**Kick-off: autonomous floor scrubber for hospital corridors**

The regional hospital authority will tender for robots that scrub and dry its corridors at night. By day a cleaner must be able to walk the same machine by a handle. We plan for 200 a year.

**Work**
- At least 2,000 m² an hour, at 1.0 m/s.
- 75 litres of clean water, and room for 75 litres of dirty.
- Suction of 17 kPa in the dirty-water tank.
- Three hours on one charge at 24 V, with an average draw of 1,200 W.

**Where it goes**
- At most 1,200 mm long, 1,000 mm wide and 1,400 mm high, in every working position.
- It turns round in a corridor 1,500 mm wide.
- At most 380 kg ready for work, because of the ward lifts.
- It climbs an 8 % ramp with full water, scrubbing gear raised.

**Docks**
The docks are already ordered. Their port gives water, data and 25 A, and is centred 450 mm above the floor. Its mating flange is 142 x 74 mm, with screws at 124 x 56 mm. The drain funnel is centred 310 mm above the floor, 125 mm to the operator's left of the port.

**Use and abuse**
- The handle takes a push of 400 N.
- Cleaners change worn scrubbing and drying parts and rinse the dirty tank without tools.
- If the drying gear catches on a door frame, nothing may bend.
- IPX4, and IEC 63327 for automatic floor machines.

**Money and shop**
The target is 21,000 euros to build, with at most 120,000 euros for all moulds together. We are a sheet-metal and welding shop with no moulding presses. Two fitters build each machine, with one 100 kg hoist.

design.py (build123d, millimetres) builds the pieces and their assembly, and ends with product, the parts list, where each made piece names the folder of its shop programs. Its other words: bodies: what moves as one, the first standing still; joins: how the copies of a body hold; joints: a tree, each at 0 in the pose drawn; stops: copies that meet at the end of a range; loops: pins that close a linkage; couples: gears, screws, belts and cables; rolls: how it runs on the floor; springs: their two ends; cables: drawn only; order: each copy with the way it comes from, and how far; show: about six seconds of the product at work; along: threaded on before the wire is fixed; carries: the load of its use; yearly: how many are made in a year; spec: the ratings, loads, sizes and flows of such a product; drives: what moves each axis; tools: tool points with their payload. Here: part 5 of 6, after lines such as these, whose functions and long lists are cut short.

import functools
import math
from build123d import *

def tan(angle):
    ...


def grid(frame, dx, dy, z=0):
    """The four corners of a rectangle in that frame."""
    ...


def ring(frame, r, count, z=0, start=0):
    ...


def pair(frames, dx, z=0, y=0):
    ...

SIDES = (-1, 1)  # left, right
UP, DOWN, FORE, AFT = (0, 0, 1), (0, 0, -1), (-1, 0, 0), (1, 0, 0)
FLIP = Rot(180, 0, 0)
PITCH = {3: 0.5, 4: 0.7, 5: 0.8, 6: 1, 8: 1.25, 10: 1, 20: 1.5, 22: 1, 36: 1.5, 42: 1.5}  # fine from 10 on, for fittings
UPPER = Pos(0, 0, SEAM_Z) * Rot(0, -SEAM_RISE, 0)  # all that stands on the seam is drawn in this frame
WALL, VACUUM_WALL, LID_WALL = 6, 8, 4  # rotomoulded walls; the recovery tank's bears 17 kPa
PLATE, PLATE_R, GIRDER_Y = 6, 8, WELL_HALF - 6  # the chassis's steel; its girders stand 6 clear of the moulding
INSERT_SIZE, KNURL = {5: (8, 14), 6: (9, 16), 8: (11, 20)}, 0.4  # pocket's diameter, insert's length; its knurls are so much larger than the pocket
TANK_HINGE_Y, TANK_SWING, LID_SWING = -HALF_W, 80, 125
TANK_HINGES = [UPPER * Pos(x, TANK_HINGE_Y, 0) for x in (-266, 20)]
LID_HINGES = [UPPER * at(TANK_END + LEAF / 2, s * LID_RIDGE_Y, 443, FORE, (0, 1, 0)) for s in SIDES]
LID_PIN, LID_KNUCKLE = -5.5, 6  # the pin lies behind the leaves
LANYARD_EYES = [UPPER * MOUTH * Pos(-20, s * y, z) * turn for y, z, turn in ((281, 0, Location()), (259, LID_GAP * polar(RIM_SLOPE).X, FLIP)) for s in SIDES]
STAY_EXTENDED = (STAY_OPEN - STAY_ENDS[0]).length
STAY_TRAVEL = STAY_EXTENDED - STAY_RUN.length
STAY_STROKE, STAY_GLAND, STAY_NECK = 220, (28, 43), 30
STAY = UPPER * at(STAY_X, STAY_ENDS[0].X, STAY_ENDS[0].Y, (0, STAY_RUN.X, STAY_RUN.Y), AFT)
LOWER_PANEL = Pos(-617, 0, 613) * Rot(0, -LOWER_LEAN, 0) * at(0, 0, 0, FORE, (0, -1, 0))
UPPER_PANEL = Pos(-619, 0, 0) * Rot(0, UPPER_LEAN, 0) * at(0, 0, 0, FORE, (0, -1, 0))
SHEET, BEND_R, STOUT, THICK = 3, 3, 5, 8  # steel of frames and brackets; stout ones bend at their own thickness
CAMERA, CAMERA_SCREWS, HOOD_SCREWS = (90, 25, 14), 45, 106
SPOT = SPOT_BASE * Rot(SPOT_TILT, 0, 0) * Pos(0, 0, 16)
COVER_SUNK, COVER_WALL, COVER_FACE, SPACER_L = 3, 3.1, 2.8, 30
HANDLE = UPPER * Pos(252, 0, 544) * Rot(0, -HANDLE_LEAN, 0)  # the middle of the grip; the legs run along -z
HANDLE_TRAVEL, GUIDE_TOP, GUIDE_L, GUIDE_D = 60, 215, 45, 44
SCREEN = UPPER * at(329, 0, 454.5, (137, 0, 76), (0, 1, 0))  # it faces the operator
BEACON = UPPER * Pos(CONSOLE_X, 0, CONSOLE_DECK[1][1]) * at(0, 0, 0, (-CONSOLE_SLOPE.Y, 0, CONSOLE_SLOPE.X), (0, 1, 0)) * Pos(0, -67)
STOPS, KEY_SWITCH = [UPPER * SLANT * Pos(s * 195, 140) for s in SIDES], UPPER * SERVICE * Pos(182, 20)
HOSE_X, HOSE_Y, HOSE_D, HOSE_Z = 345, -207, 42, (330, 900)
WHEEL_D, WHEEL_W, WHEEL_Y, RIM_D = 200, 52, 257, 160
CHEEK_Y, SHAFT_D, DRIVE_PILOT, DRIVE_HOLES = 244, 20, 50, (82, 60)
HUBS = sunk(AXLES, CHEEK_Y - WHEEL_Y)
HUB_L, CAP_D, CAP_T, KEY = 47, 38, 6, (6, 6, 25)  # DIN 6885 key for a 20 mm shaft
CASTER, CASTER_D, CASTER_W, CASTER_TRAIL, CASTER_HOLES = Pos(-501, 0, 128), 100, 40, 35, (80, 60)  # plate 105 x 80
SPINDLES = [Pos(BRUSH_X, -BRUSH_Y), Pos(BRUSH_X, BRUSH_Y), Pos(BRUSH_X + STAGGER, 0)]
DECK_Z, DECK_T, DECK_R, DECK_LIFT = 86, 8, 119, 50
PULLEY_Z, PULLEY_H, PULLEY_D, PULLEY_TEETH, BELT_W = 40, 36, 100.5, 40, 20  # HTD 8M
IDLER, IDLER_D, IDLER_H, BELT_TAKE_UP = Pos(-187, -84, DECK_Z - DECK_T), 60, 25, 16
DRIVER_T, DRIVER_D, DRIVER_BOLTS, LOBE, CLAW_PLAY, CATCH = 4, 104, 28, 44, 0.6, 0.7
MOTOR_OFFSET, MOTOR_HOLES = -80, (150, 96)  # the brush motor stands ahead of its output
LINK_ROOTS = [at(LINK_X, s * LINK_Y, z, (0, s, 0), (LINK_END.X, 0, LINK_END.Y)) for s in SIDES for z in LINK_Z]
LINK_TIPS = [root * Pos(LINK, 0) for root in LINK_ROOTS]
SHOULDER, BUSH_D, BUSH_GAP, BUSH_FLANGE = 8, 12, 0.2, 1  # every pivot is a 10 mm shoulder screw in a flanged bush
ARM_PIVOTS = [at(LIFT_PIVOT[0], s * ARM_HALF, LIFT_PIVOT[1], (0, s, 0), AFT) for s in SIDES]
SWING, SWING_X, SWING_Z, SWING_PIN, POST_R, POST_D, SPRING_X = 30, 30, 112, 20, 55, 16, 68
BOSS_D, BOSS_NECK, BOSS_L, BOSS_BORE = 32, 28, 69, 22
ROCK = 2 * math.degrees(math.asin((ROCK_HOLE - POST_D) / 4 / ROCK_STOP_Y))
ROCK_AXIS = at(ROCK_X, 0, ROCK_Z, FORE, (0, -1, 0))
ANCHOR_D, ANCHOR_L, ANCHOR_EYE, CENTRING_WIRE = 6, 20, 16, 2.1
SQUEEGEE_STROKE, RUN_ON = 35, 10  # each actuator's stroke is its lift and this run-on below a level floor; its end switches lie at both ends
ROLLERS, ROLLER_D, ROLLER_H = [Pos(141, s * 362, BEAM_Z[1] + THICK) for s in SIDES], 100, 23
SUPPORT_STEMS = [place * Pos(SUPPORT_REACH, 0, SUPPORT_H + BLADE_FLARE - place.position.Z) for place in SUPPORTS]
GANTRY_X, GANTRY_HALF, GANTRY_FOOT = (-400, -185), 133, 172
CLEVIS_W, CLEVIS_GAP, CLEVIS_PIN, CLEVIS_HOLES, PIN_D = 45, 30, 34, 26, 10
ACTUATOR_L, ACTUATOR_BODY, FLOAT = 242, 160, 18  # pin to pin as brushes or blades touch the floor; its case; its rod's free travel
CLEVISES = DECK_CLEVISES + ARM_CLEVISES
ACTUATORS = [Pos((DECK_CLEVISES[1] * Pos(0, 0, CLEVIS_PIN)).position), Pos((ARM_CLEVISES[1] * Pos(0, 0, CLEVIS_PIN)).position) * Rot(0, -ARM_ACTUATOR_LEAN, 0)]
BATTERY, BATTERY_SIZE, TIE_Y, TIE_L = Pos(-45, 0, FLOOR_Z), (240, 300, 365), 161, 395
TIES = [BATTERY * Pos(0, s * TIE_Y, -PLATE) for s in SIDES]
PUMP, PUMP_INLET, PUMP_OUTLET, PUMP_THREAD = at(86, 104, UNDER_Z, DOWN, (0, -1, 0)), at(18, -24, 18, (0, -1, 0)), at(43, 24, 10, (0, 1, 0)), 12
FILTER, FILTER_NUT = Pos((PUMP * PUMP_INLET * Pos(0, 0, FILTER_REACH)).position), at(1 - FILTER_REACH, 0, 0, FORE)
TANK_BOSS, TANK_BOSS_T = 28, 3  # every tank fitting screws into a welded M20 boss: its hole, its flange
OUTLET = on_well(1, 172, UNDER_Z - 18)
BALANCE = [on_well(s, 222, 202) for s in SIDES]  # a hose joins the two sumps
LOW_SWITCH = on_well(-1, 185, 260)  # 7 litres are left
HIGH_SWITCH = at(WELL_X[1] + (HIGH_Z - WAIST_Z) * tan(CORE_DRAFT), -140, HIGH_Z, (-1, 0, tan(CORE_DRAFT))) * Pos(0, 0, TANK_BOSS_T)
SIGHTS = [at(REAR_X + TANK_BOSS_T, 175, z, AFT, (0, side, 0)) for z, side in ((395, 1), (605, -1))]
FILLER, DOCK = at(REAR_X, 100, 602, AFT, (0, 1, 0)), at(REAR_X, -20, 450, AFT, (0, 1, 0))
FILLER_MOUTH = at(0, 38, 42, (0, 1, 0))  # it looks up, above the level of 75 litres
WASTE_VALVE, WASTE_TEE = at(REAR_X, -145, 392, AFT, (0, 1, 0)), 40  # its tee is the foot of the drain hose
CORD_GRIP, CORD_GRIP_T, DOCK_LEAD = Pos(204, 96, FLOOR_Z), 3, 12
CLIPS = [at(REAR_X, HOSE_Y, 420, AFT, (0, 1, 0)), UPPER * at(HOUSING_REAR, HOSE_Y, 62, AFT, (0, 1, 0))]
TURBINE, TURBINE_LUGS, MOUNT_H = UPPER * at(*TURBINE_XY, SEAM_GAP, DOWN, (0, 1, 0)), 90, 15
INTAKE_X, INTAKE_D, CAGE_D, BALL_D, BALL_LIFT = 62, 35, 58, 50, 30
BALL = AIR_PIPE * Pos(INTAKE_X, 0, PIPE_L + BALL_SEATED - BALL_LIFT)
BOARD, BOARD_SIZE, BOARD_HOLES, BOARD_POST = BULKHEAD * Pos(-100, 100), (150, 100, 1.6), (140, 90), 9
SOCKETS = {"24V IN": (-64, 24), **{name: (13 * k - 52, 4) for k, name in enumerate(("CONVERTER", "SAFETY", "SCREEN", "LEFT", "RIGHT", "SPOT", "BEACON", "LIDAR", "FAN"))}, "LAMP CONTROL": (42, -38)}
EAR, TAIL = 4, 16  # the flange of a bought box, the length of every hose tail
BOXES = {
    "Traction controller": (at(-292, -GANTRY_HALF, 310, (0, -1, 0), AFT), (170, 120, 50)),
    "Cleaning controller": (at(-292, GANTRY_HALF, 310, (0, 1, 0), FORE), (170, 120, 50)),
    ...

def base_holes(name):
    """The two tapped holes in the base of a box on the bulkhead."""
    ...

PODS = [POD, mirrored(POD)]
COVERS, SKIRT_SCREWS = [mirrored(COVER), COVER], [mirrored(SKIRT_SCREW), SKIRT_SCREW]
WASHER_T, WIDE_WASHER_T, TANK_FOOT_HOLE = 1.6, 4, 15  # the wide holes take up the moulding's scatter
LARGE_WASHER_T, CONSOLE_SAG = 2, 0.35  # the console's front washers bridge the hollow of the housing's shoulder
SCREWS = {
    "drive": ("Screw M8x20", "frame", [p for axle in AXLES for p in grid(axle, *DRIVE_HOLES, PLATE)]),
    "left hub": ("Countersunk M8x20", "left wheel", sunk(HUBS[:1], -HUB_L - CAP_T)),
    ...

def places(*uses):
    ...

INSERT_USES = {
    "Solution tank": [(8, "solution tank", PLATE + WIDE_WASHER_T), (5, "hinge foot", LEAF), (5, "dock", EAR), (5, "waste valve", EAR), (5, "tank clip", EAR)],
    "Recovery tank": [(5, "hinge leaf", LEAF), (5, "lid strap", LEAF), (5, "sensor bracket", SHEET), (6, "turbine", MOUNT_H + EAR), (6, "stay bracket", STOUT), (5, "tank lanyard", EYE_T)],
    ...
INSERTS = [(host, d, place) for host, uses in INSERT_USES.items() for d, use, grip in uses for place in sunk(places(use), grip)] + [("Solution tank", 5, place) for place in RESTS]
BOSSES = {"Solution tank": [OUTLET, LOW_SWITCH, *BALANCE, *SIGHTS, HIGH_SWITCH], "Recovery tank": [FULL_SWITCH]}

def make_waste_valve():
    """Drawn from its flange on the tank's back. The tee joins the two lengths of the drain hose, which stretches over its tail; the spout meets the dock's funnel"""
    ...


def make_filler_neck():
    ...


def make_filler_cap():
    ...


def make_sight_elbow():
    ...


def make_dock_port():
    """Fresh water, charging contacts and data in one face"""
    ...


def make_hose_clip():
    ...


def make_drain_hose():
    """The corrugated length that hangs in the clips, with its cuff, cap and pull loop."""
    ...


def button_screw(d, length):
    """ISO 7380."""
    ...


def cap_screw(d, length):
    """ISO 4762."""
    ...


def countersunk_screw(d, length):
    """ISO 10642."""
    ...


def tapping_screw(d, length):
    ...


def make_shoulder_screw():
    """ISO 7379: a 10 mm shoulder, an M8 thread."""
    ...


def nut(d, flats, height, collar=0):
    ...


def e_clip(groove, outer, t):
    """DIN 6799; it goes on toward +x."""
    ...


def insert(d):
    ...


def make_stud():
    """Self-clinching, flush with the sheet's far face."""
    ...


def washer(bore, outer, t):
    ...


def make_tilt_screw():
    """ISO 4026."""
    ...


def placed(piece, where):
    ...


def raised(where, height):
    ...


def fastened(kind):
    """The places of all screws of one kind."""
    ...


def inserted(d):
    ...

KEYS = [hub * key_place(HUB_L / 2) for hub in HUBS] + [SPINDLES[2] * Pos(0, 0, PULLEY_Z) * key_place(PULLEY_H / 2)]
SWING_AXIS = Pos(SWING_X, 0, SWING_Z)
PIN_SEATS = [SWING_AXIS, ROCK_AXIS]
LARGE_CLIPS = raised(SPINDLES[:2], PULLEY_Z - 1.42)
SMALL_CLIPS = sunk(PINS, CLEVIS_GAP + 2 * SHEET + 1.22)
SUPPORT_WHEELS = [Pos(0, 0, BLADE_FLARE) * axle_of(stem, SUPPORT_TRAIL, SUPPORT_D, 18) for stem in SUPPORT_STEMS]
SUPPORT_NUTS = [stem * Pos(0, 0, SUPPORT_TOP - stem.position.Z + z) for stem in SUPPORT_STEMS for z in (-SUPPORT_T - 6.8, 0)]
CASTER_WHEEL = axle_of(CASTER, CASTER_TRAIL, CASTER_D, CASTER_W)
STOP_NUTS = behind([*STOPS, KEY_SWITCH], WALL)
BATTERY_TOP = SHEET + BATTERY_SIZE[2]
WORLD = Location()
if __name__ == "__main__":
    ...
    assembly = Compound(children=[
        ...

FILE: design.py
        FILLER * make_filler_neck(),  # Filler neck-1
        FILLER * FILLER_MOUTH * make_filler_cap(),  # Filler cap-1
        *placed(make_sight_elbow(), SIGHTS),  # Sight elbow
        DOCK * make_dock_port(),  # Dock port-1
        WASTE_VALVE * make_waste_valve(),  # Waste valve-1
        *placed(make_hose_clip(), CLIPS),  # Hose clip
        Pos(HOSE_X, HOSE_Y) * make_drain_hose(),  # Drain hose-1
        *placed(insert(5), inserted(5)),  # Insert M5
        *placed(insert(6), inserted(6)),  # Insert M6
        *placed(insert(8), inserted(8)),  # Insert M8
        *placed(button_screw(3, 6), fastened("Screw M3x6")),  # Screw M3x6
        *placed(button_screw(4, 8), fastened("Screw M4x8")),  # Screw M4x8
        *placed(button_screw(5, 8), fastened("Screw M5x8")),  # Screw M5x8
        *placed(button_screw(5, 10), fastened("Screw M5x10")),  # Screw M5x10
        *placed(button_screw(5, 12), fastened("Screw M5x12")),  # Screw M5x12
        *placed(button_screw(5, 16), fastened("Screw M5x16")),  # Screw M5x16
        *placed(button_screw(6, 10), fastened("Screw M6x10")),  # Screw M6x10
        *placed(button_screw(6, 12), fastened("Screw M6x12")),  # Screw M6x12
        *placed(button_screw(6, 16), fastened("Screw M6x16")),  # Screw M6x16
        *placed(button_screw(6, 20), fastened("Screw M6x20")),  # Screw M6x20
        *placed(button_screw(8, 12), fastened("Screw M8x12")),  # Screw M8x12
        *placed(button_screw(8, 16), fastened("Screw M8x16")),  # Screw M8x16
        *placed(button_screw(8, 20), fastened("Screw M8x20")),  # Screw M8x20
        *placed(button_screw(8, 40), fastened("Screw M8x40")),  # Screw M8x40
        *placed(cap_screw(5, 12), fastened("Cap screw M5x12")),  # Cap screw M5x12
        *placed(make_tilt_screw(), fastened("Tilt screw")),  # Tilt screw
        *placed(countersunk_screw(3, 8), fastened("Countersunk M3x8")),  # Countersunk M3x8
        *placed(countersunk_screw(5, 12), fastened("Countersunk M5x12")),  # Countersunk M5x12
        *placed(countersunk_screw(8, 20), fastened("Countersunk M8x20")),  # Countersunk M8x20
        *placed(make_shoulder_screw(), fastened("Shoulder screw")),  # Shoulder screw
        *placed(tapping_screw(4.2, 16), fastened("Tapping screw")),  # Tapping screw
        *placed(tapping_screw(2.9, 9.5), fastened("Small tapping screw")),  # Small tapping screw
        *placed(make_stud(), fastened("Stud M4x12")),  # Stud M4x12
        *placed(nut(4, 7, 3.2, 1.8), fastened("Lock nut M4")),  # Lock nut M4
        *placed(nut(5, 8, 4.7), fastened("Nut M5")),  # Nut M5
        *placed(washer(5.3, 15, LARGE_WASHER_T), fastened("Large washer M5")),  # Large washer M5
        *placed(washer(8.4, 16, WASHER_T), fastened("Washer M8")),  # Washer M8
        *placed(washer(8.4, 23, WIDE_WASHER_T), fastened("Wide washer M8")),  # Wide washer M8
        *placed(nut(8, 13, 6.8), fastened("Jam nut M8")),  # Jam nut M8
        *placed(nut(8, 13, 6.8), SUPPORT_NUTS),  # Nut M8
        *placed(nut(8, 13, 6.8, 2.4), raised(TIES, PLATE + BATTERY_TOP + SHEET)),  # Lock nut M8
        *placed(e_clip(8, 16, 1), SMALL_CLIPS),  # E-clip 8
        *placed(e_clip(12, 23, 1.3), LARGE_CLIPS),  # E-clip 12
        *placed(e_clip(15, 29, 1.5), raised(PIN_SEATS, BOSS_L + 2 * BUSH_FLANGE + 0.22)),  # E-clip 15
    ])


# ---------------------------------------------------------------- the product
def xyz(place):
    return [round(v, 4) for v in place.position]


def way(place, along=UP):
    """A direction of that place, seen from the world."""
    return [round(v, 6) for v in (place * Pos(along)).position - place.position]


def copy(name, *numbers):
    return [f"{name}-{k}" for k in numbers or (1,)]


def one(*names):
    return [f"{name}-1" for name in names]


def screws(use):
    """The copies' names of the screws of one use."""
    kind, uses = SCREWS[use][0], list(SCREWS)
    before = sum(len(places(other)) for other in uses[: uses.index(use)] if SCREWS[other][0] == kind)
    return copy(kind, *range(before + 1, before + len(places(use)) + 1))


def inserts(host):
    """Name and place of each insert of a moulding."""
    return [(f"Insert M{d}-{sum(size == d for _, size, _ in INSERTS[: k + 1])}", place) for k, (name, d, place) in enumerate(INSERTS) if name == host]


def thread(d, place, length, male=False):
    return {"male": male, "d": d, "pitch": PITCH[d], "from": xyz(place), "to": xyz(place * Pos(0, 0, -length))}


def made(name, material, finish, **more):
    return name, {"folder": name.lower().replace(" ", "_"), "material": material, "finish": finish, **more}


def bought(name, what, finish, material, grams, threads=(), **more):
    return name, {"bought": what, "finish": finish, "material": material, "grams": grams, **({"threads": threads} if threads else {}), **more}


STEEL, STAINLESS, ALLOY = "mild steel S235", "stainless steel 304", "aluminium 6061-T6"
SLATE_PAINT, BLACK_PAINT, SLATE, GREY, ORANGE, BLACK = "#3c444d paint", "#232426 paint", "#414b56 plastic", "#a9a8ab plastic", "#fb5425 plastic", "#202124 plastic"
BLUE, PALE, CREAM, CYAN = "#2183c4 plastic", "#cfd0d2 plastic", "#e4d3a2 plastic", "#19c8ff plastic"
TRACTION = "parallel-shaft gear motor 24 V 250 W, 30:1, with 2 Nm spring brake, hand release and two-channel encoder"
BRUSH_MOTOR = "parallel-shaft gear motor 24 V 600 W, 14:1, 210 rpm, sealed thrust output"
ACTUATOR, SHORT_ACTUATOR = (f"self-locking screw actuator 24 V 40 W, 1000 N, stroke {lift + RUN_ON}, with end switches; pull only, with {FLOAT} mm of free travel" for lift in (DECK_LIFT, SQUEEGEE_STROKE))
TENSION_ROLLER, SHUT_OFF = "tension roller 60 x 25 on sealed stainless ball bearings, for an M8 screw", "ball float shut-off for 40 mm pipe, with a 50 mm ball"
WHEEL, SWIVEL, STEM_CASTER = "drive wheel 200 x 52, polyurethane on cast aluminium, keyed 20 bore", "plate caster 100 x 40, 150 kg, plate 105 x 80", "stem caster 50 x 18, M8"
FAN, TORQUE_HINGE, FLASHER = "two-stage bypass vacuum motor 24 V 450 W, 17 kPa", "torque hinge 4 Nm, stainless", "LED beacon 24 V 3 W, yellow"
GAS_SPRING, LOCKED = f"gas spring 8/18, 150 N, stroke {STAY_STROKE}, extended length {STAY_EXTENDED:.0f}, with end damping and two eyes", "A2 with locking patch"
PIECES = dict([
    made("Chassis plate", STEEL, SLATE_PAINT, threads=[thread(8, tie * FLIP, PLATE) for tie in TIES]),
    *[made(name, STEEL, SLATE_PAINT) for name in ("Girder", "Cross girder", "Drive cheek", "Axle beam", "Link hanger", "Arm lug", "Stay lug", "Cover lug", "Caster bracket", "Bumper bar", "Bumper lug", "Bumper rail")],
    *[made(name, STEEL, BLACK_PAINT) for name in ("Gantry", "Rear frame", "Cuff lug", "Clevis", "Battery tray", "Battery bar", "Deck bracket", "Link", "Lift arm", "Swing boss", "Swing stop", "Spring guide",
                                                  "Carrier", "Support bracket", "Sensor column", "Sensor bracket", "Lidar shelf", "Stay bracket", "Bulkhead", "Handle wing", "Handle beam",
                                                  "Handle bracket", "Handle guide", "Handle")],
    *[made(name, STAINLESS, "stainless steel") for name in ("Shaft cap", "Belt guard", "Stub", "Brush driver", "Spring rod", "Swing arm", "Swing pin", "Stop post", "Front strap", "Rear strap",
                                                            "Roller plate", "Roller post")],
    made("Exhaust tube", STAINLESS, BLACK_PAINT),
    *[made(name, "aluminium 5052-H32", BLACK_PAINT) for name in ("Deck plate", "Deck rim")],
    made("Service cover", "aluminium 5052-H32", "#a9a8ab paint"),
    made("Pulley flange", "aluminium 5052-H32", "aluminium"),
    *[made(name, ALLOY, "aluminium") for name in ("Drive pulley", "Brush pulley", "Rock block", "Beam", "Suction port")],
    *[made(name, "acetal (POM)", "white plastic") for name in ("Bush", "Swing bush", "Wall roller")],
    *[made(name, "spring steel", "zinc steel") for name in ("Deck spring", "Arm spring", "Centring spring")],
    made("Clevis pin", "free-cutting steel 11SMnPb30", "zinc steel"),
    made("Skirt", "rubber EPDM", "#38383a rubber"),
    *[made(name, "rubber NR", CREAM) for name in ("Front blade", "Rear blade")],
    *[made(name, "foam", "black rubber") for name in ("Turbine seal", "Service gasket", "Hatch gasket", "Slot seal")],
    made("Solution tank", "HDPE", ORANGE),
    made("Console", "HDPE", SLATE),
    *[made(name, "HDPE", GREY) for name in ("Recovery tank", "Lid", "Rear housing", "Standpipe", "Drain spigot")],
    *[made(name, "ABS", SLATE) for name in ("Lower panel", "Upper panel", "Left corner cover", "Right corner cover", "Pod plate")],
    *[made(name, "PA12", SLATE) for name in ("Slot funnel", "Camera hood", "Spot bezel")],
    made("Interface board", "FR4", "green"),
    bought("Bumper rubber", "EPDM bumper profile 35 x 10, by the metre", "#38383a rubber", "rubber", 420),
    bought("Grommet", "open grommet for a 30 mm hole in 6 mm plate", "black rubber", "rubber", 3),
    bought("Trunking", "cable trunking 120 x 15 with a clip-on lid, by the metre", "#8b8f94 plastic", "PVC", 100),
    bought("Exhaust cuff", "bellows cuff for a 40 mm tube, EPDM", "black rubber", "rubber", 16),
    bought("Suction cuff", "screw-on cuff for 38 mm suction hose, with a panel groove and a flared sleeve for 40 mm pipe, EPDM", "black rubber", "rubber", 45),
    bought("Drive case", TRACTION, BLACK_PAINT, "aluminium", 9300, [thread(8, p, 18) for p in grid(WORLD, *DRIVE_HOLES)]),
    bought("Drive shaft", TRACTION, "steel", "steel", 235, [thread(8, Pos(0, 0, WHEEL_Y - CHEEK_Y + HUB_L - 1), 17)]),
    bought("Drive tyre", WHEEL, BLUE, "polyurethane", 680),
    bought("Wheel centre", WHEEL, "#cfd0d2 paint", "aluminium", 1240),
    bought("Key", "parallel key DIN 6885 A 6x6x25", "steel", "steel", 7),
    bought("Caster plate", SWIVEL, "zinc steel", "steel", 380),
    bought("Caster fork", SWIVEL, "zinc steel", "steel", 360),
    bought("Caster tyre", SWIVEL, BLUE, "polyurethane", 180),
    bought("Caster centre", SWIVEL, PALE, "PA6", 150),
    bought("Safety scanner", "safety laser scanner 24 V 4 W, 275 degrees, switched fields, two OSSD outputs", BLACK, "aluminium", 450, [thread(5, p, 9) for p in ring(WORLD, 26, 3)]),
    bought("Actuator case", ACTUATOR, "#55585c paint", "aluminium", 1100),
    bought("Actuator rod", ACTUATOR, "stainless steel", "stainless steel", 200),
    bought("Short actuator case", SHORT_ACTUATOR, "#55585c paint", "aluminium", 1100),
    bought("Short actuator rod", SHORT_ACTUATOR, "stainless steel", "stainless steel", 200),
    bought("Battery", "lithium battery 24 V 188 Ah in a steel case, with management on CAN, protection, thermistor and one plug for power and data", "#2f3640 paint", "steel", 69000),
    bought("Traction controller", "two-channel traction drive 24 V 2 x 40 A with brake outputs, safe torque off, encoder outputs and CAN, IP65", "aluminium", "aluminium", 1400),
    bought("Cleaning controller", "cleaning controller 24 V 100 A: brush, turbine, actuators, pump, valves, level switches and CAN, IP65", "aluminium", "aluminium", 1400),
    bought("Charger", "charge controller 24 V 25 A with interlock contact and CAN, fed through the dock port, IP65", "aluminium", "aluminium", 2400),
    bought("Main contactor", "safety contactor 24 V 150 A, two contacts in series, sealed, with terminal boots", BLACK, "PBT", 450),
    bought("Main fuse", "sealed fuse block with a lid: fuses 150 A, 35 A and 10 A, and a negative bar", BLACK, "PBT", 120),
    bought("Cord grip", f"cushioned P-clip for a {DOCK_LEAD} mm lead", BLACK, "PA6", 2),
    bought("Pump", "diaphragm pump 24 V 20 W, 3 l/min, with a threaded inlet and a 6 mm tail out", BLACK, "PP", 600, [thread(20, PUMP_INLET * Pos(0, 0, PUMP_THREAD), PUMP_THREAD, True)]),
    bought("Filter", "twist-on pump strainer with a sealed swivel nut and a 10 mm elbow tail", BLACK, "PP", 110, [thread(20, FILTER_NUT, PUMP_THREAD - 1)]),
    bought("Brush motor case", BRUSH_MOTOR, BLACK_PAINT, "aluminium", 13200, [thread(8, p, 15) for p in grid(Pos(-30, 0) * FLIP, *MOTOR_HOLES)]),
    bought("Brush motor shaft", BRUSH_MOTOR, "steel", "steel", 195, [thread(8, Pos(0, 0, DECK_Z - PULLEY_Z - 1), 17)]),
    bought("Belt", "timing belt HTD 1256-8M-20", "black rubber", "rubber", 145),
    bought("Idler spindle", TENSION_ROLLER, "stainless steel", "stainless steel", 50, [thread(8, WORLD, 14)]),
    bought("Idler roller", TENSION_ROLLER, BLACK, "PA6", 110),
    bought("Feed tail", "hose tail 6 mm, M8 male", "brass", "brass", 6, [thread(8, WORLD, 8, True)]),
    bought("Skirt band", "worm-drive clamp, endless band 12 x 1 cut to length, with its housing", "stainless steel", "stainless steel", 185),
    bought("Spring anchor", f"spring anchor M6 x {ANCHOR_L} with a cross hole, with locking patch", "stainless steel", "stainless steel", 4, [thread(6, FLIP, 12, True)]),
    bought("Spacer", "hexagon spacer M5 x 30, male and female", "stainless steel", "stainless steel", 12, [thread(5, FLIP, 8, True), thread(5, Pos(0, 0, -SPACER_L) * FLIP, 9)]),

    bought("Brush", "disc brush 230 with bayonet and three sprung catches, polypropylene bristles", "#d9d9d4 plastic", "PP", 600),
    bought("Nozzle", "nozzle M10 x 1 with a 6 mm tail", BLACK, "PP", 3, [thread(10, WORLD, DECK_T + 2, True)]),
    bought("Solenoid valve", "solenoid valve 24 V 8 W with 6 mm tails", BLACK, "PA6", 140),
    bought("Support stem", STEM_CASTER, "zinc steel", "steel", 40, [thread(8, Pos(0, 0, 28), 28, True)]),
    bought("Support fork", STEM_CASTER, "zinc steel", "steel", 55),
    bought("Support wheel", STEM_CASTER, "#6d7075 plastic", "polyurethane", 40),
    bought("Star knob", "star knob DIN 6336, 40, with M8 x 20 stud", BLACK, "PA6", 30, [thread(8, WORLD, 20, True)]),
    bought("Hand screw", "knurled thumb screw DIN 653 M5 x 12", "stainless steel", "stainless steel", 11, [thread(5, WORLD, 12, True)]),
    bought("Lidar", "navigation lidar 24 V 4 W, Ethernet", "#17120f plastic", "aluminium", 250, [thread(4, p, 7) for p in pair([FLIP], 40)]),
    bought("Camera", "depth camera 5 V 2 W, USB 3", "#4b4a4c plastic", "aluminium", 72, [thread(3, p, 5) for p in pair([FLIP], CAMERA_SCREWS)]),
    bought("Blue spot", "LED spot 24 V 6 W, blue", CYAN, "PC", 110),
    *[bought(f"{side} light strip", "self-adhesive LED strip 24 V 4 W in silicone", CYAN, "silicone", 20) for side in ("Left", "Right")],
    bought("Touchscreen", "touchscreen 8 inch with hard-wired hold-to-run, mode and reset keys, 24 V 8 W, sealed panel mount", "#101216 plastic", "glass", 750),
    bought("Beacon base", FLASHER, "#141414 plastic", "PC", 90),
    bought("Beacon dome", FLASHER, "#f5cf18 plastic", "PC", 30),
    bought("Case fan", "filter fan 80 mm, 24 V 3 W, 40 m3/h, with splash hood", BLACK, "ABS", 160),
    bought("Stop button", "emergency stop button 22 mm, two break contacts", "#d01818 plastic", "PA6", 40, [thread(22, WORLD, 18, True)]),
    bought("Key switch", "key switch 22 mm, 24 V 10 A", BLACK, "PA6", 40, [thread(22, WORLD, 18, True)]),
    bought("Button nut", "lock nut M22 x 1", BLACK, "PA6", 2, [thread(22, FLIP, 6)]),
    bought("Spring pin", "spring pin ISO 8752 6x44", "steel", "spring steel", 6),
    bought("Tube plug", "ribbed plug for 34 mm tube", BLACK, "LDPE", 5),
    *[bought(name, *unit, [thread(5, p, 11) for p in base_holes(name)]) for name, *unit in (
        ("Computer", "navigation computer 12 V 45 W with heat sink, inertial sensor, CAN and isolated outputs", "aluminium", "aluminium", 2200),
        ("Safety controller", "safety controller 24 V 6 W, two channels, with speed monitor and field switching", "#e8c21a paint", "aluminium", 700),
        ("Converter", "DC converter 24 V to 12 V 100 W", "aluminium", "aluminium", 350),
        ("Modem", "LTE modem 12 V 4 W with antenna", BLACK, "aluminium", 150))],
    bought("Tank hinge foot", "fixed leaf of a loose-pin hinge 100, with countersunk slots", "stainless steel", "stainless steel", 90),
    bought("Tank hinge leaf", "moving leaf of a loose-pin hinge 100", "stainless steel", "stainless steel", 70),
    bought("Tank hinge pin", "knurled pin of a loose-pin hinge 100", "stainless steel", "stainless steel", 16),
    bought("Lid hinge strap", TORQUE_HINGE, GREY, "stainless steel", 110),
    bought("Lid hinge leaf", TORQUE_HINGE, GREY, "stainless steel", 48),
    bought("Stay rod", GAS_SPRING, "chrome", "steel", 125),
    bought("Stay tube", GAS_SPRING, BLACK_PAINT, "steel", 190),
    bought("Lanyard eye", "swaged eye of a 2 mm wire-rope lanyard, for M5", "stainless steel", "stainless steel", 2),
    bought("Lid gasket", f"push-on edge seal for an {VACUUM_WALL} mm wall, EPDM foam, by the metre", "black rubber", "foam", 110),
    bought("Rest foot", "rubber buffer 20 x 3 with an M5 x 10 stud", "black rubber", "rubber", 2.5, [thread(5, WORLD, 10, True)]),
    bought("Turbine case", FAN, "zinc steel", "steel", 2000),
    bought("Impeller", FAN, "aluminium", "aluminium", 500),
    bought("Rubber mount", "vibration mount 20 x 15, M6 male and female", "black rubber", "rubber", 14, [thread(6, WORLD, 10, True), thread(6, Pos(0, 0, MOUNT_H), 8)]),
    bought("Float cage", SHUT_OFF, "white plastic", "PP", 60),
    bought("Float ball", SHUT_OFF, "white plastic", "PP", 18),
    bought("Debris basket", "debris basket for 40 mm pipe", "#e8c21a plastic", "PP", 170),
    bought("Tank boss", "spin-weld tank boss M20 x 1.5", GREY, "HDPE", 6, [thread(20, WORLD, 15)]),
    bought("Drain boss", "spin-weld tank boss M42 x 1.5", BLACK, "HDPE", 6, [thread(42, WORLD, TANK_BOSS_T + WALL)]),
    bought("Drain cap", "drain plug M42 x 1.5 with face seal", BLACK, "PP", 40, [thread(42, WORLD, TANK_BOSS_T + WALL, True)]),
    *[bought(name, f"{what}, M20 x 1.5 with face seal", finish, "PP", grams, [thread(20, WORLD, 12, True)]) for name, what, finish, grams in (
        *[(name, "float switch 24 V, side entry", "white plastic", 20) for name in ("Low switch", "High switch")], ("Full switch", "float switch 24 V, long stem", "white plastic", 30),
        ("Tank valve", "ball valve with a 10 mm tail", BLACK, 30), ("Tank tail", "hose tail 10 mm", BLACK, 9), ("Sight elbow", "swivel elbow with a 10 mm tail", BLACK, 11))],
    bought("Filler neck", "weld-on filler elbow M36 x 1.5", ORANGE, "HDPE", 55, [thread(36, FILLER_MOUTH, 14)]),
    bought("Filler cap", "vented filler cap M36 x 1.5", "#e8c21a plastic", "PP", 50, [thread(36, WORLD, 12, True)]),
    bought("Dock port", "docking port: 24 V 25 A contacts, data, and a water inlet with a 24 V 8 W solenoid valve, with face seal", BLACK, "PA6", 420),
    bought("Waste valve", "motor ball valve 24 V 5 W, 30 mm bore, with a tee for 42 mm hose", BLACK, "PP", 380),
    bought("Hose clip", "spring clip for 42 mm hose", "#b9babd plastic", "PA6", 16),
    bought("Drain hose", "corrugated drain hose 42 x 33 with a 40 mm cuff and a cap", "#1c1c1e rubber", "rubber", 300),
    bought("Shoulder screw", "shoulder screw ISO 7379 10x8, M8", "stainless steel", "stainless steel", 20, [thread(8, Pos(0, 0, -SHOULDER), 13, True)]),
    bought("Large washer M5", "heavy washer DIN 7349, 5.3 x 15 x 2, A2", "stainless steel", "stainless steel", 2.4),
    bought("Wide washer M8", "heavy washer DIN 6340, 8.4 x 23 x 4, A2", "stainless steel", "stainless steel", 11),
    *[bought(f"Insert M{d}", f"heat-set closed-end insert M{d} x {length}, {pocket + KNURL:g} over its knurls", "brass", "brass", d - 1.5, [thread(d, WORLD, length - 1.5)]) for d, (pocket, length) in INSERT_SIZE.items()],
    *[(name, {"bought": standard}) for name, standard in {
        **{kind: f"ISO7380 {kind[6:]} {LOCKED}" for kind, _, _ in SCREWS.values() if kind.startswith("Screw ")},
        "Cap screw M5x12": f"ISO4762 M5x12 {LOCKED}", **{f"Countersunk {size}": f"ISO10642 {size} {LOCKED}" for size in ("M3x8", "M5x12", "M8x20")},
        "Tapping screw": "TAPPING 4.2x16", "Small tapping screw": "TAPPING 2.9x9.5", "Stud M4x12": "STUD M4x12", "Washer M8": "ISO7089 M8", "Tilt screw": "ISO4026 M8x25",
        "Nut M5": "ISO4032 M5", "Nut M8": "ISO4032 M8", "Jam nut M8": "ISO4032 M8", "Lock nut M4": "ISO10511 M4", "Lock nut M8": "ISO7040 M8",
        **{f"E-clip {d}": f"DIN6799 {d}" for d in (8, 12, 15)}, "Tie rod": f"ROD M8x{TIE_L}", "Standoff": "STANDOFF M3x12",
        "Bearing inner ring": "BEARING 6003", "Bearing outer ring": "BEARING 6003"}.items()],  # the bearings are the sealed kind, 6003-2RS
])

HANDS, LIFTS = list(enumerate(("left", "right"), 1)), {"deck": "Actuator", "squeegee": "Short actuator"}
BODIES = {
    "frame": one("Chassis plate"),
    **{f"{side} wheel": [f"{name}-{k}" for name in ("Drive shaft", "Drive tyre", "Wheel centre", "Key", "Shaft cap")] for k, side in HANDS},
    "caster fork": one("Caster fork"),
    "caster wheel": one("Caster tyre", "Caster centre"),
    **{f"link {k}": copy("Link", k) + copy("Bush", k, k + 4) for k in (1, 2, 3, 4)},
    "deck": one("Deck plate", "Deck rim", "Skirt", "Skirt band", "Belt guard", "Belt", "Idler spindle", "Brush motor case", "Nozzle", "Solenoid valve", "Clevis", "Clevis pin", "E-clip 8")
    + copy("Spacer", 1, 2, 3, 4, 5) + copy("Bearing inner ring", 1, 2, 3, 4) + [c for name in ("Stub", "Feed tail", "Deck bracket", "Spring rod", "E-clip 12") for c in copy(name, 1, 2)],
    **{f"{side} brush": [f"{name}-{k}" for name in ("Brush pulley", "Pulley flange", "Brush driver", "Brush")] + copy("Bearing outer ring", 2 * k - 1, 2 * k) for k, side in HANDS},
    "middle brush": one("Brush motor shaft", "Drive pulley") + [f"{name}-3" for name in ("Key", "Shaft cap", "Brush driver", "Brush")],
    "tension roller": one("Idler roller"),
    **{f"{what} actuator{part}": one(f"{unit} {name}") for what, unit in LIFTS.items() for part, name in (("", "case"), (" rod", "rod"))},
    "lift arm": one("Lift arm", "Swing boss", "Swing stop", "Spring guide", "Spring anchor") + copy("Swing bush", 1, 2) + [f"{name}-3" for name in ("Clevis", "Clevis pin", "E-clip 8")],
    "swing arm": one("Swing arm", "Swing pin", "Stop post", "E-clip 15", "Rock block") + copy("Swing bush", 3, 4) + ["Spring anchor-2"],
    "squeegee": one("Carrier", "Beam", "Suction port", "Front blade", "Rear blade", "Front strap", "Rear strap") + copy("Nut M8", 1, 2, 3, 4) + ["Swing pin-2", "Stop post-2", "E-clip 15-2"]
    + [c for name in ("Roller plate", "Roller post", "Support bracket", "Support stem", "Star knob") for c in copy(name, 1, 2)],
    **{f"{side} {body}": copy(name, k) for k, side in HANDS for body, name in (("roller", "Wall roller"), ("support fork", "Support fork"), ("support wheel", "Support wheel"))},
    "recovery tank": one("Recovery tank", "Sensor bracket", "Upper panel", "Spot bezel", "Blue spot", "Lid gasket", "Turbine case", "Turbine seal", "Drain spigot", "Float cage", "Debris basket")
    + ["Camera hood-2", "Camera-2", "Tank boss-8"] + one("Full switch", "Stay bracket") + copy("Rubber mount", 1, 2, 3)
    + [c for name in ("Tank hinge leaf", "Lid hinge strap", "Standpipe", "Lanyard eye") for c in copy(name, 1, 2)] + [name for name, _ in inserts("Recovery tank")],
    "stay rod": one("Stay rod"),
    "stay tube": one("Stay tube"),
    "impeller": one("Impeller"),
    "float": one("Float ball"),
    "lid": one("Lid") + copy("Lid hinge leaf", 1, 2) + copy("Lanyard eye", 3, 4) + [name for name, _ in inserts("Lid")],
    "handle": one("Handle") + copy("Spring pin", 1, 2, 3, 4) + copy("Tube plug", 1, 2),
}
for use, (_, body, _) in SCREWS.items():
    BODIES[body] += screws(use)


def joined(how, host, copies):
    return [[name, host, how] for name in copies]


JOINS = [
    *joined("weld", "Chassis plate-1", one("Caster bracket", "Axle beam", "Stay lug") + [c for name in ("Girder", "Cross girder", "Drive cheek", "Link hanger", "Arm lug", "Cover lug") for c in copy(name, 1, 2)]),  # MAG fillets
    *joined("weld", "Axle beam-1", copy("Drive cheek", 1, 2)),
    *joined("weld", "Bumper bar-1", one("Bumper rail") + copy("Bumper lug", 1, 2, 3, 4)), ["Bumper rubber-1", "Bumper bar-1", "glue"],
    ["Deck rim-1", "Deck plate-1", "weld"], ["Suction port-1", "Beam-1", "weld"], ["Exhaust tube-1", "Gantry-1", "weld"], ["Cuff lug-1", "Rear frame-1", "weld"],  # TIG
    *joined("weld", "Lift arm-1", one("Swing boss", "Spring guide")), ["Swing stop-1", "Swing boss-1", "weld"],
    *[join for host in one("Bulkhead", "Handle beam") for join in joined("weld", host, copy("Handle wing", 1, 2))],
    *joined("weld", "Sensor column-1", screws("panel nut")), *joined("press", "Sensor column-1", screws("column stud")),
    *joined("weld", "Swing arm-1", one("Swing pin", "Stop post")), *joined("weld", "Carrier-1", ["Swing pin-2", "Stop post-2"]),  # 309L wire where stainless meets steel
    *joined("weld", "Handle bracket-1", copy("Handle guide", 1, 2)),
    *joined("weld", "Recovery tank-1", copy("Standpipe", 1, 2) + one("Drain spigot")),  # extrusion welds
    *joined("weld", "Solution tank-1", copy("Tank boss", *range(1, 8)) + copy("Drain boss", 1, 2) + one("Filler neck")), ["Tank boss-8", "Recovery tank-1", "weld"],  # spin welds; the neck by hot plate
    ["Skirt band-1", "Skirt-1", "clamp"], ["Skirt-1", "Deck rim-1", "clamp"], ["Service gasket-1", "Service cover-1", "glue"], *joined("glue", "Bulkhead-1", one("Hatch gasket", "Slot seal")),
    ["Exhaust cuff-1", "Exhaust tube-1", "press"], *[[f"Brush-{k}", f"Brush driver-{k}", "snap"] for k in (1, 2, 3)],
    *[[f"Bush-{k + 1}", host, "press"] for k, host in enumerate(2 * copy("Link", 1, 2, 3, 4) + copy("Arm lug", 1, 2))],
    *joined("press", "Swing boss-1", copy("Swing bush", 1, 2)), *joined("press", "Rock block-1", copy("Swing bush", 3, 4)),
    *[[f"Bearing outer ring-{k + 1}", f"Brush pulley-{k // 2 + 1}", "press"] for k in range(4)],
    *[join for host in INSERT_USES for join in joined("press", f"{host}-1", [name for name, _ in inserts(host)])],  # set hot over their whole length, so that the boss flows into their knurls
    ["Float cage-1", "Standpipe-1", "snap"], ["Debris basket-1", "Standpipe-2", "snap"], ["Blue spot-1", "Spot bezel-1", "glue"],
    *[[f"Camera-{k + 2}", f"Pod plate-{k}", "glue"] for k in (1, 2)],  # acrylic foam tape
    *[[f"{side} light strip-1", f"{side} corner cover-1", "glue"] for side in ("Left", "Right")],
    *joined("press", "Bulkhead-1", copy("Standoff", 1, 2, 3, 4)),
    *joined("press", "Handle-1", copy("Spring pin", 1, 2, 3, 4) + copy("Tube plug", 1, 2)),
    *[[f"Tank hinge pin-{k}", f"Tank hinge foot-{k}", "press"] for k in (1, 2)],
    *[[f"Hose clip-{k}", "Drain hose-1", "clamp"] for k in (1, 2)],
]


def joint(name, on, moves, place, axis, span=None, kind="hinge", **more):
    return {"name": name, "type": kind, "on": on, "moves": moves, "at": xyz(place), "axis": list(axis), **({"range": span} if span else {}), **more}


ACROSS = (0, 1, 0)
PIN_AXES = [clevis * Pos(0, 0, CLEVIS_PIN) for clevis in CLEVISES]
JOINTS = [
    *[joint(f"{side} drive", "frame", f"{side} wheel", HUBS[k - 1], ACROSS) for k, side in HANDS],
    joint("caster swivel", "frame", "caster fork", CASTER, UP),
    joint("caster roll", "caster fork", "caster wheel", CASTER_WHEEL, ACROSS),
    # At work both actuators run on to their lower end switches, so that deck and squeegee follow the floor either way; the ranges begin at a level floor
    joint("deck actuator pivot", "frame", "deck actuator", ACTUATORS[0], ACROSS),
    joint("deck lift", "deck actuator", "deck actuator rod", ACTUATORS[0], UP, [0, DECK_LIFT], "slide"),
    *[joint(f"link {k} root", "frame", f"link {k}", LINK_ROOTS[k - 1], ACROSS) for k in (1, 2, 3, 4)],
    joint("deck pivot", "link 1", "deck", LINK_TIPS[0], ACROSS),
    *[joint(f"{side} brush", "deck", f"{side} brush", place * Pos(0, 0, PULLEY_Z), UP) for side, place in zip(("left", "right", "middle"), SPINDLES)],
    joint("tension roller", "deck", "tension roller", IDLER, UP),
    joint("squeegee actuator pivot", "frame", "squeegee actuator", ACTUATORS[1], ACROSS),
    joint("squeegee lift", "squeegee actuator", "squeegee actuator rod", ACTUATORS[1], way(ACTUATORS[1]), [0, SQUEEGEE_STROKE], "slide"),
    joint("arm pivot", "frame", "lift arm", ARM_PIVOTS[0], ACROSS),
    joint("squeegee swing", "lift arm", "swing arm", SWING_AXIS, UP, [-SWING, SWING], holds_by="load"),
    joint("squeegee rock", "swing arm", "squeegee", ROCK_AXIS, AFT, [-ROCK, ROCK], holds_by="load", after={"squeegee lift": SQUEEGEE_STROKE}),
    *[joint(f"{side} roller", "squeegee", f"{side} roller", ROLLERS[k - 1], UP) for k, side in HANDS],
    *[joint(f"{side} support swivel", "squeegee", f"{side} support fork", SUPPORT_STEMS[k - 1], UP) for k, side in HANDS],
    *[joint(f"{side} support roll", f"{side} support fork", f"{side} support wheel", SUPPORT_WHEELS[k - 1], ACROSS) for k, side in HANDS],
    joint("tank tilt", "frame", "recovery tank", TANK_HINGES[0], way(UPPER, AFT), [0, TANK_SWING], holds_by="hand"),  # open, it hangs past centre on its gas spring
    joint("stay pivot", "frame", "stay rod", STAY, way(UPPER, AFT)),
    joint("stay stroke", "stay rod", "stay tube", STAY, way(STAY), [0, STAY_TRAVEL], "slide"),  # the rest feet end it short of the spring's bottom
    joint("lid", "recovery tank", "lid", LID_HINGES[0] * Pos(0, 0, LID_PIN), ACROSS, [0, LID_SWING], holds_by=one("Lid hinge leaf", "Lid hinge strap")),
    joint("turbine", "recovery tank", "impeller", TURBINE, way(TURBINE)),
    joint("float", "recovery tank", "float", BALL, way(BALL), [0, BALL_LIFT], "slide", holds_by="load"),
    joint("handle", "frame", "handle", HANDLE, way(HANDLE), [0, HANDLE_TRAVEL], "slide", holds_by=["Star knob-3", "Handle-1"]),
]


def put(copies, direction=None, travel=None, **more):
    step = {"put": [copies] if isinstance(copies, str) else list(copies), **more}
    return {**step, "from": list(direction), "travel": travel} if direction else step


def along_axes(copies, where, travel):
    """Steps in which each copy comes along its own z; those of one direction go together."""
    groups = {}
    for name, place in zip(copies, where):
        groups.setdefault(tuple(round(v, 4) + 0.0 for v in way(place)), []).append(name)
    return [put(names, direction, travel) for direction, names in groups.items()]


def screwed(*uses):
    return [step for use in uses for step in along_axes(screws(use), places(use), 50)]


def fitted_inserts(host):
    return along_axes(*zip(*inserts(host)), 25)


def group(name, *steps):
    return {"group": name, "steps": list(steps)}


def pinned(k, out):
    """Clevis pin k from the left and its clip; out is the open side."""
    return [put(f"Clevis pin-{k}", path=[[0, -42, 0], out]), put(f"E-clip 8-{k}", path=[[-10, 0, 0], [0, 8, 0], out])]


LEFT, RIGHT = (0, -1, 0), (0, 1, 0)
OUT = {1: LEFT, 2: RIGHT}
PANEL_OUT, ARCH_OUT, SEAM_UP, SEAM_DOWN, SEAM_AFT = way(LOWER_PANEL), way(UPPER * UPPER_PANEL), way(UPPER), way(UPPER, DOWN), way(UPPER, AFT)


def scaled(direction, length):
    return [v * length for v in direction]


def reached(use, off, onward):
    """Steps for screws or nuts that leave so far along their axis, and then by the moves that onward gives for their place."""
    return [put(name, path=[scaled(way(place), off), *onward(place.position)]) for name, place in zip(screws(use), places(use))]


ORDER = [
    # The welded chassis.
    put("Chassis plate-1"),
    put(one("Caster bracket") + [c for name in ("Drive cheek", "Link hanger", "Arm lug") for c in copy(name, 1, 2)], DOWN, 60),
    put("Axle beam-1", DOWN, 150), put(copy("Girder", 1, 2) + copy("Cover lug", 1, 2) + one("Stay lug"), UP, 30), put(copy("Cross girder", 1, 2), UP, 150),
    put(copy("Grommet", 1, 2), DOWN, 20), put("Trunking-1", LEFT, 30), *screwed("trunking"),
    put("Pump-1", DOWN, 70), put("Cord grip-1", UP, 20), *screwed("pump", "cord grip"), put("Filter-1", AFT, 30),
    # The deck's links.
    *[step for k in (1, 2, 3, 4) for step in (group(f"link {k}", put(f"Link-{k}"), put(copy("Bush", k, k + 4), OUT[2 - (k > 2)], 20)), put(f"@link {k}", OUT[1 + (k > 2)], 12))], *screwed("link root", "root nut"),
    # The squeegee's arms.
    group("carrier", put("Carrier-1"), put("Swing pin-2", AFT, 100), put("Stop post-2", FORE, 30)),
    group("rock block", put("Rock block-1"), put("Swing bush-3", AFT, 30), put("Swing bush-4", FORE, 30), put("@carrier", AFT, 100), put("E-clip 15-2", RIGHT, 40)),
    group("swing arm", put("Swing arm-1"), put("Swing pin-1", DOWN, 100), put(["Stop post-1", "Spring anchor-2"], UP, 30), put("@rock block", DOWN, 60), *screwed("trunnion", "tilt", "tilt nut")),
    group("lift arm", put("Lift arm-1"), put("Swing boss-1", DOWN, 70), put("Swing stop-1", DOWN, 20), put("Spring guide-1", UP, 20), put("Spring anchor-1", DOWN, 30),
          put("Swing bush-1", DOWN, 30), put("Swing bush-2", UP, 30), put("Clevis-3", UP, 30), *screwed("arm clevis"),
          put("@swing arm", DOWN, 100), put("E-clip 15-1", FORE, 40), put("Centring spring-1", RIGHT, 70), put("Arm spring-1", UP, 40)),
    *[put(f"Bush-{k + 8}", path=[scaled(OUT[3 - k], 12), [0, 0, -60]]) for k in (1, 2)],
    put("@lift arm", DOWN, 120), *screwed("arm pivot"), *reached("arm nut", 9, lambda p: [[-35, 0, 0], [0, 0, -120]]),  # held by a spanner in the channel's open end
    # Drives, wheels, caster and scanners.
    *[step for k in (1, 2) for step in (put([f"Drive case-{k}", f"Drive shaft-{k}"], DOWN, 180), put(f"Key-{k}", way(KEYS[k - 1]), 150))],
    *screwed("drive"),
    *[step for k in (1, 2) for step in (put([f"Wheel centre-{k}", f"Drive tyre-{k}"], OUT[k], 130), put(f"Shaft cap-{k}", OUT[k], 80))],
    *screwed("left hub", "right hub"),
    put(one("Caster plate", "Caster fork", "Caster centre", "Caster tyre"), DOWN, 60), *reached("caster", 14, lambda p: [[0, 4 * p.Y, 0]]),  # the fork is turned aside for each screw
    put(copy("Safety scanner", 1, 2), DOWN, 100), *screwed("scanner"),
    # What stands in the well.
    put("Battery tray-1", UP, 400), put(copy("Tie rod", 1, 2), UP, 40), put(screws("tie nut"), UP, TIE_L),
    group("rear frame", put("Rear frame-1"), put("Cuff lug-1", UP, 30), put("Clevis-4", AFT, 30), *along_axes(screws("upper clevis")[2:], places("upper clevis")[2:], 50)),
    put("@rear frame", UP, 200), *screwed("rear frame"), put(one("Charger", "Main contactor"), AFT, 130), put("Main fuse-1", UP, 60), *screwed("frame box"),
    put(one("Short actuator case", "Short actuator rod"), path=[[200, 0, 0]]), *pinned(4, [200, 0, 0]), *pinned(3, [200, 0, 0]),
    group("gantry", put("Gantry-1"), put("Exhaust tube-1", UP, 200), put("Clevis-2", DOWN, 200), *along_axes(screws("upper clevis")[:2], places("upper clevis")[:2], 50), put(["Actuator case-1", "Actuator rod-1"], DOWN, 220),
          *pinned(2, [-100, 0, 0]), put("Traction controller-1", LEFT, 60), put("Cleaning controller-1", RIGHT, 60), *screwed("gantry box")),
    put("@gantry", UP, 150), *screwed("gantry"), put("Exhaust cuff-1", UP, 30), put("Suction cuff-1", UP, 40),
    # The sensor column.
    group("shelf", put("Lidar shelf-1"), put("Lidar-1", UP, 100), *screwed("lidar")),
    group("column", put("Sensor column-1"), put(screws("column stud"), PANEL_OUT, 20), *screwed("panel nut"),
          put("Slot funnel-1", way(LOWER_PANEL, DOWN), 60), *screwed("funnel"), put("@shelf", way(LOWER_PANEL, DOWN), 60), *screwed("shelf"),
          put(copy("Spacer", 6, 7), PANEL_OUT, 20), *screwed("cover nut"), put("Camera-1", PANEL_OUT, 30), *screwed("lower camera"),
          put("Lower panel-1", PANEL_OUT, 40), *screwed("lower panel"), put("Camera hood-1", PANEL_OUT, 30), *screwed("lower hood")),
    put("@column", way(LOWER_PANEL, ACROSS), 420), *screwed("column"),
    # The solution tank.
    group("solution tank", put("Solution tank-1"), *along_axes(copy("Tank boss", *range(1, 8)), BOSSES["Solution tank"], 25), put(copy("Drain boss", 1, 2), DOWN, 20), *fitted_inserts("Solution tank"),
          put(copy("Drain cap", 1, 2), DOWN, 20), put("High switch-1", way(HIGH_SWITCH), 70), put(one("Filler neck", "Dock port", "Waste valve", "Hose clip") + copy("Sight elbow", 1, 2), AFT, 30),
          *screwed("dock", "waste valve", "tank clip"), put(copy("Tank hinge foot", 1, 2) + copy("Rest foot", 1, 2), SEAM_UP, 30), *screwed("hinge foot")),
    put("@solution tank", UP, 520), *screwed("tank washer", "solution tank"),
    put("Tank valve-1", path=[scaled(way(OUTLET), 14), [0, 0, -60], [200, 0, 0]]), put("Low switch-1", path=[scaled(way(LOW_SWITCH), 55), [0, 0, -200]]),
    *[put(f"Tank tail-{k}", path=[scaled(way(place), 14), [150, 0, 0]]) for k, place in enumerate(BALANCE, 1)],
    # The brush deck.
    *[group(f"{side} pulley", put(f"Brush pulley-{k}"), *[put([f"Bearing outer ring-{n}", f"Bearing inner ring-{n}"], direction, 20) for n, direction in ((2 * k - 1, DOWN), (2 * k, UP))],
            put(f"Pulley flange-{k}", UP, 10), *screwed(f"{side} flange")) for k, side in HANDS],
    group("deck", put("Deck plate-1"), put("Deck rim-1", DOWN, 60), put(one("Brush motor case", "Brush motor shaft"), UP, 70), *screwed("brush motor"), put("Key-3", AFT, 15),
          put(copy("Deck bracket", 1, 2) + copy("Stub", 1, 2) + copy("Spring rod", 1, 2) + one("Clevis", "Nozzle", "Solenoid valve"), UP, 70), put(copy("Feed tail", 1, 2), UP, 20),
          *screwed("deck bracket", "stub", "spring rod", "deck clevis", "solenoid"),
          put(["@left pulley"], DOWN, 60), put(["@right pulley"], DOWN, 60), put("Drive pulley-1", DOWN, 60), put(copy("E-clip 12", 1, 2), path=[[-15, 0, 0], [0, 0, -30]]), put("Shaft cap-3", DOWN, 30), *screwed("pulley"),
          put("Belt-1", in_place="wound"),  # without its roller it has 40 mm of slack: it is hooked over the flanged pulleys, and then slid on to the plain one
          put(one("Idler spindle", "Idler roller"), DOWN, 50), *screwed("idler washer", "idler"),
          put(copy("Spacer", 1, 2, 3, 4, 5), DOWN, 50), put("Belt guard-1", DOWN, 30), *screwed("guard"),
          put(copy("Brush driver", 1, 2, 3), DOWN, 30), *screwed("left driver", "right driver", "middle driver"),
          put("Skirt-1", DOWN, 90), put("Skirt band-1", UP, 300), put(copy("Deck spring", 1, 2), UP, 150)),
    put("@deck", DOWN, 350), *screwed("link tip"), *along_axes(screws("tip nut"), places("tip nut"), 12), *pinned(1, [-60, 0, 0]),
    *[put(f"Brush-{k + 1}", DOWN, 60, turn={"at": xyz(place), "axis": list(UP), "angle": -LOBE - 10}) for k, place in enumerate(SPINDLES)],
    # The battery.
    put("Battery-1", UP, 450), put("Battery bar-1", UP, 100), put(copy("Lock nut M8", 1, 2), UP, 80),
    # Electronics, rear housing, console and handle.
    group("bulkhead", put("Bulkhead-1"), put(copy("Handle wing", 1, 2), SEAM_AFT, 30), put("Handle beam-1", way(STOPS[0]), 40), put(copy("Standoff", 1, 2, 3, 4), way(UPPER, FORE), 20),
          put(one("Computer", "Safety controller"), path=[scaled(SEAM_AFT, 10), scaled(SEAM_UP, 220)]), put(one("Converter", "Modem", "Interface board"), SEAM_AFT, 40), *screwed("plate box", "board"),
          put("Hatch gasket-1", SEAM_AFT, 160), put("Slot seal-1", way(UPPER, FORE), 20)),
    put("@bulkhead", SEAM_UP, 120), put(screws("wing")[:4], RIGHT, 50), put(screws("wing")[4:], LEFT, 300),
    group("console", put("Console-1"), *fitted_inserts("Console"), put(one("Beacon base", "Beacon dome"), way(BEACON), 80), *screwed("beacon"), put("Touchscreen-1", way(SCREEN), 40), *screwed("screen")),
    group("handle", put("Handle bracket-1"), *[put(f"Handle guide-{k}", OUT[k], 30) for k in (1, 2)]),
    group("rear housing", put("Rear housing-1"), *fitted_inserts("Rear housing"), put(copy("Stop button", 1, 2), way(STOPS[0]), 60),
          put("Key switch-1", SEAM_AFT, 60), *[put(f"Button nut-{k}", path=[scaled(way(place), 40), [0, -0.2 * place.position.Y, 0], [-200, 0, -60]]) for k, place in enumerate(STOP_NUTS, 1)],
          put("Hose clip-2", SEAM_AFT, 30), *screwed("housing clip"),
          *[put(name, way(PODS[k - 1]), 30) for k in (1, 2) for name in (f"Camera-{k + 2}", f"Pod plate-{k}")], *screwed("pod plate"),
          put("@console", SEAM_UP, 100), *screwed("console washer", "console", "console back")),  # driven straight, through the open front
    put("@rear housing", SEAM_AFT, 250), *screwed("housing"),
    group("service cover", put("Service cover-1"), put("Service gasket-1", way(UPPER, FORE), 10), put(["Camera-5", "Case fan-1"], SEAM_AFT, 40), *screwed("rear camera", "case fan", "case fan nut")),
    put("@service cover", SEAM_AFT, 40), *screwed("service"),
    put("@handle", way(STOPS[0]), 150), *screwed("handle bracket"),
    put("Handle-1", way(HANDLE), 140), put(copy("Spring pin", 1, 2, 3, 4), way(HANDLE, AFT), 60), put(copy("Tube plug", 1, 2), way(HANDLE, DOWN), 30),
    *[put(f"Star knob-{k + 2}", path=[scaled(OUT[3 - k], 25), [200, 0, -50]]) for k in (1, 2)], put("Drain hose-1", UP, 620), put("Filler cap-1", UP, 20),
    # The recovery tank with turbine, upper panel and lid.
    group("upper panel", put("Sensor bracket-1"), put("Camera-2", ARCH_OUT, 30), *screwed("upper camera"), put("Upper panel-1", ARCH_OUT, 40), put("Camera hood-2", ARCH_OUT, 30), put("Spot bezel-1", ARCH_OUT, 30),
          *screwed("upper hood", "bezel"), put("Blue spot-1", way(SPOT, DOWN), 40)),
    group("lid", put("Lid-1"), *fitted_inserts("Lid"), *along_axes(copy("Lanyard eye", 3, 4), LANYARD_EYES[2:], 10), *screwed("lid lanyard")),
    group("recovery tank", put("Recovery tank-1"), put(copy("Standpipe", 1, 2) + ["Drain spigot-1", "Tank boss-8"], SEAM_DOWN, 280), *fitted_inserts("Recovery tank"),
          put(one("Float cage", "Float ball"), path=[scaled(SEAM_UP, 15), scaled(SEAM_AFT, 100), scaled(SEAM_UP, 160)]), put("Debris basket-1", path=[scaled(SEAM_UP, 15), scaled(SEAM_AFT, -60), scaled(SEAM_UP, 200)]),
          put(one("Full switch", "Turbine seal", "Stay bracket") + copy("Rubber mount", 1, 2, 3) + copy("Tank hinge leaf", 1, 2), SEAM_DOWN, 240), put(one("Turbine case", "Impeller"), SEAM_DOWN, 40),
          *screwed("turbine", "hinge leaf", "stay bracket"), put(one("Stay tube", "Stay rod"), way(UPPER, FORE), 30), *screwed("stay head"), *reached("stay nut", 12, lambda p: [[0, 0, -60]]),
          put("@upper panel", path=[scaled(SEAM_AFT, -150)]), *screwed("sensor bracket"), *along_axes(copy("Lanyard eye", 1, 2), LANYARD_EYES[:2], 10), *screwed("tank lanyard"),
          put("Lid gasket-1", in_place="wound"),  # pushed on along the mouth's edge, and its ends bonded
          put("@lid", SEAM_UP, 120),
          *[put([f"Lid hinge strap-{k}", f"Lid hinge leaf-{k}"], SEAM_AFT, 30) for k in (1, 2)], *screwed("lid strap", "lid leaf")),
    put("@recovery tank", SEAM_UP, 600), put(copy("Tank hinge pin", 1, 2), path=[scaled(SEAM_AFT, -105), [0, -30, 0]]),
    *reached("stay foot", 25, lambda p: [[0, 300, 0]]),  # it goes in while the tank stands open and the gas spring is out; the step is drawn with the tank shut
    # The corner covers and the bumper.
    *[put(f"{side} corner cover-1", way(place), 120) for side, place in zip(("Left", "Right"), COVERS)], *screwed("cover foot", "cover face"),
    *[put(f"{side} light strip-1", way(place), 60) for side, place in zip(("Left", "Right"), COVERS)],
    group("bumper", put("Bumper bar-1"), put(copy("Bumper lug", 1, 2, 3, 4), DOWN, 40), put("Bumper rail-1", UP, 40), put("Bumper rubber-1", FORE, 260)),
    put("@bumper", FORE, 300), *screwed("bumper"),
    # The squeegee.
    *[group(f"support {k}", put([f"{name}-{k}" for name in ("Support stem", "Support fork", "Support wheel")]), put(f"Nut M8-{2 * k - 1}", UP, 30)) for k in (1, 2)],
    group("squeegee", put("Beam-1"), put("Suction port-1", UP, 30), put("Front blade-1", FORE, 120), put("Front strap-1", FORE, 120), *screwed("front strap"),
          put("Rear blade-1", AFT, 160), put("Rear strap-1", AFT, 160), *screwed("rear strap"),
          put(copy("Roller plate", 1, 2), UP, 30), *screwed("roller plate"), put(copy("Roller post", 1, 2), UP, 30), put(copy("Wall roller", 1, 2), UP, 40), *screwed("roller"),
          put(copy("Support bracket", 1, 2), UP, 30), *screwed("support"), *[step for k in (1, 2) for step in (put(f"@support {k}", DOWN, 100), put(f"Nut M8-{2 * k}", UP, 30))],
          put(copy("Star knob", 1, 2), UP, 30)),
    put("@squeegee", AFT, 300),  # its knobs are slack as it slides in
]

def cable(d, finish, *route):
    """A route is its corners, and before them the body that holds them; each corner is rounded to over three diameters."""
    body, corners = "frame", []
    for item in route:
        if isinstance(item, str):
            body = item
        else:
            corners.append((body, item.position if isinstance(item, Location) else Vector(item)))
    runs = [(b - a).normalized() for (_, a), (_, b) in zip(corners, corners[1:])]
    through = [(*corners[0], runs[0])]
    for (body, corner), before, after in zip(corners[1:], runs, runs[1:]):
        reach = max(3.15 * d * tan(before.get_angle(after) / 2), 1)
        through += [(body, corner - before * reach, before), (body, corner + after * reach, after)]
    through.append((*corners[-1], runs[-1]))
    return {"d": d, "finish": finish, "through": [[body, [round(v, 2) for v in point], [round(v, 4) for v in run]] for body, point, run in through]}


def upper(x, y, z):
    return UPPER * Pos(x, y, z)


def plug(place, z, reach):
    """The last two corners of a cable that ends at this place, coming along its z."""
    return [place * Pos(0, 0, z + reach), place * Pos(0, 0, z)]


def socket(box, y, rise=20):
    """From the socket on top of the computer or the safety controller, straight up."""
    place, (_, width, height) = BOXES[box]
    plane = place * Pos(y - place.position.Y, width / 2 + 6, height / 2)
    return [plane, plane * Pos(0, rise)]


def from_box(box, y):
    """From there behind the boxes, and down to the housing's open floor."""
    return [*socket(box, y), upper(238, y, 324), upper(238, y, 75), upper(212, y, 25)]


def from_board(name, reach=33):
    return plug(BOARD * Pos(*SOCKETS[name]) * Pos(1.5, 0, BOARD_POST), BOARD_SIZE[2] + 8, reach - 7)[::-1]


def lane(k):
    """The y and z of a thin lead in the trunking; they lie in two columns, under the four power leads."""
    return TRUNK_Y + 3 * SIDES[k % 2], 385 + 6 * (k // 2)


def trunked(k, y):
    """From the well's back wall at y, across to the right, and forward through the trunking."""
    return [(DROP_X, y, lane(k)[1]), (DROP_X, *lane(k))]


def dropped(k, y):
    """The same for a lead that comes down from the rear housing."""
    return [upper(212, y, -10), (DROP_X, y, 560), *trunked(k, y)]


def to_nose(k, x):
    """On over the cleaning controller, and under the tank's nose as far as x."""
    y, z = lane(k)
    return [(-350, y, z), (-425, y, z - 21), (x, y, z - 21)]


def controller(s, x, z, row=0):
    """Down from z into the socket of the left or the right controller."""
    y = s * (GANTRY_HALF + 25 + 3.5 * row)
    return [(x, y, z), (x, y, 376)]


def to_cleaning(k):
    """From the trunking into the outer row of the cleaning controller's socket."""
    (y, z), x = lane(k), -285 - 6 * (k - 10)
    return [(x + 30, y, z), *controller(1, x, z, 1)]


def to_upper_panel(x, *end):
    """A slack loop in the lower niche lets the recovery tank tilt."""
    frame = UPPER * UPPER_PANEL
    return [(-524, 50 - x, 380), (-524, 30 - x, 585), (-524, -x - 10, 585), (-524, -x - 10, 250), (-562, -x, 250), (-574, -x, 480), "recovery tank", frame * Pos(x, 5, -44), frame * Pos(x, 60, -44), *end]


def tail_end(place, reach=0):
    return place * Pos(0, 0, TAIL + reach)
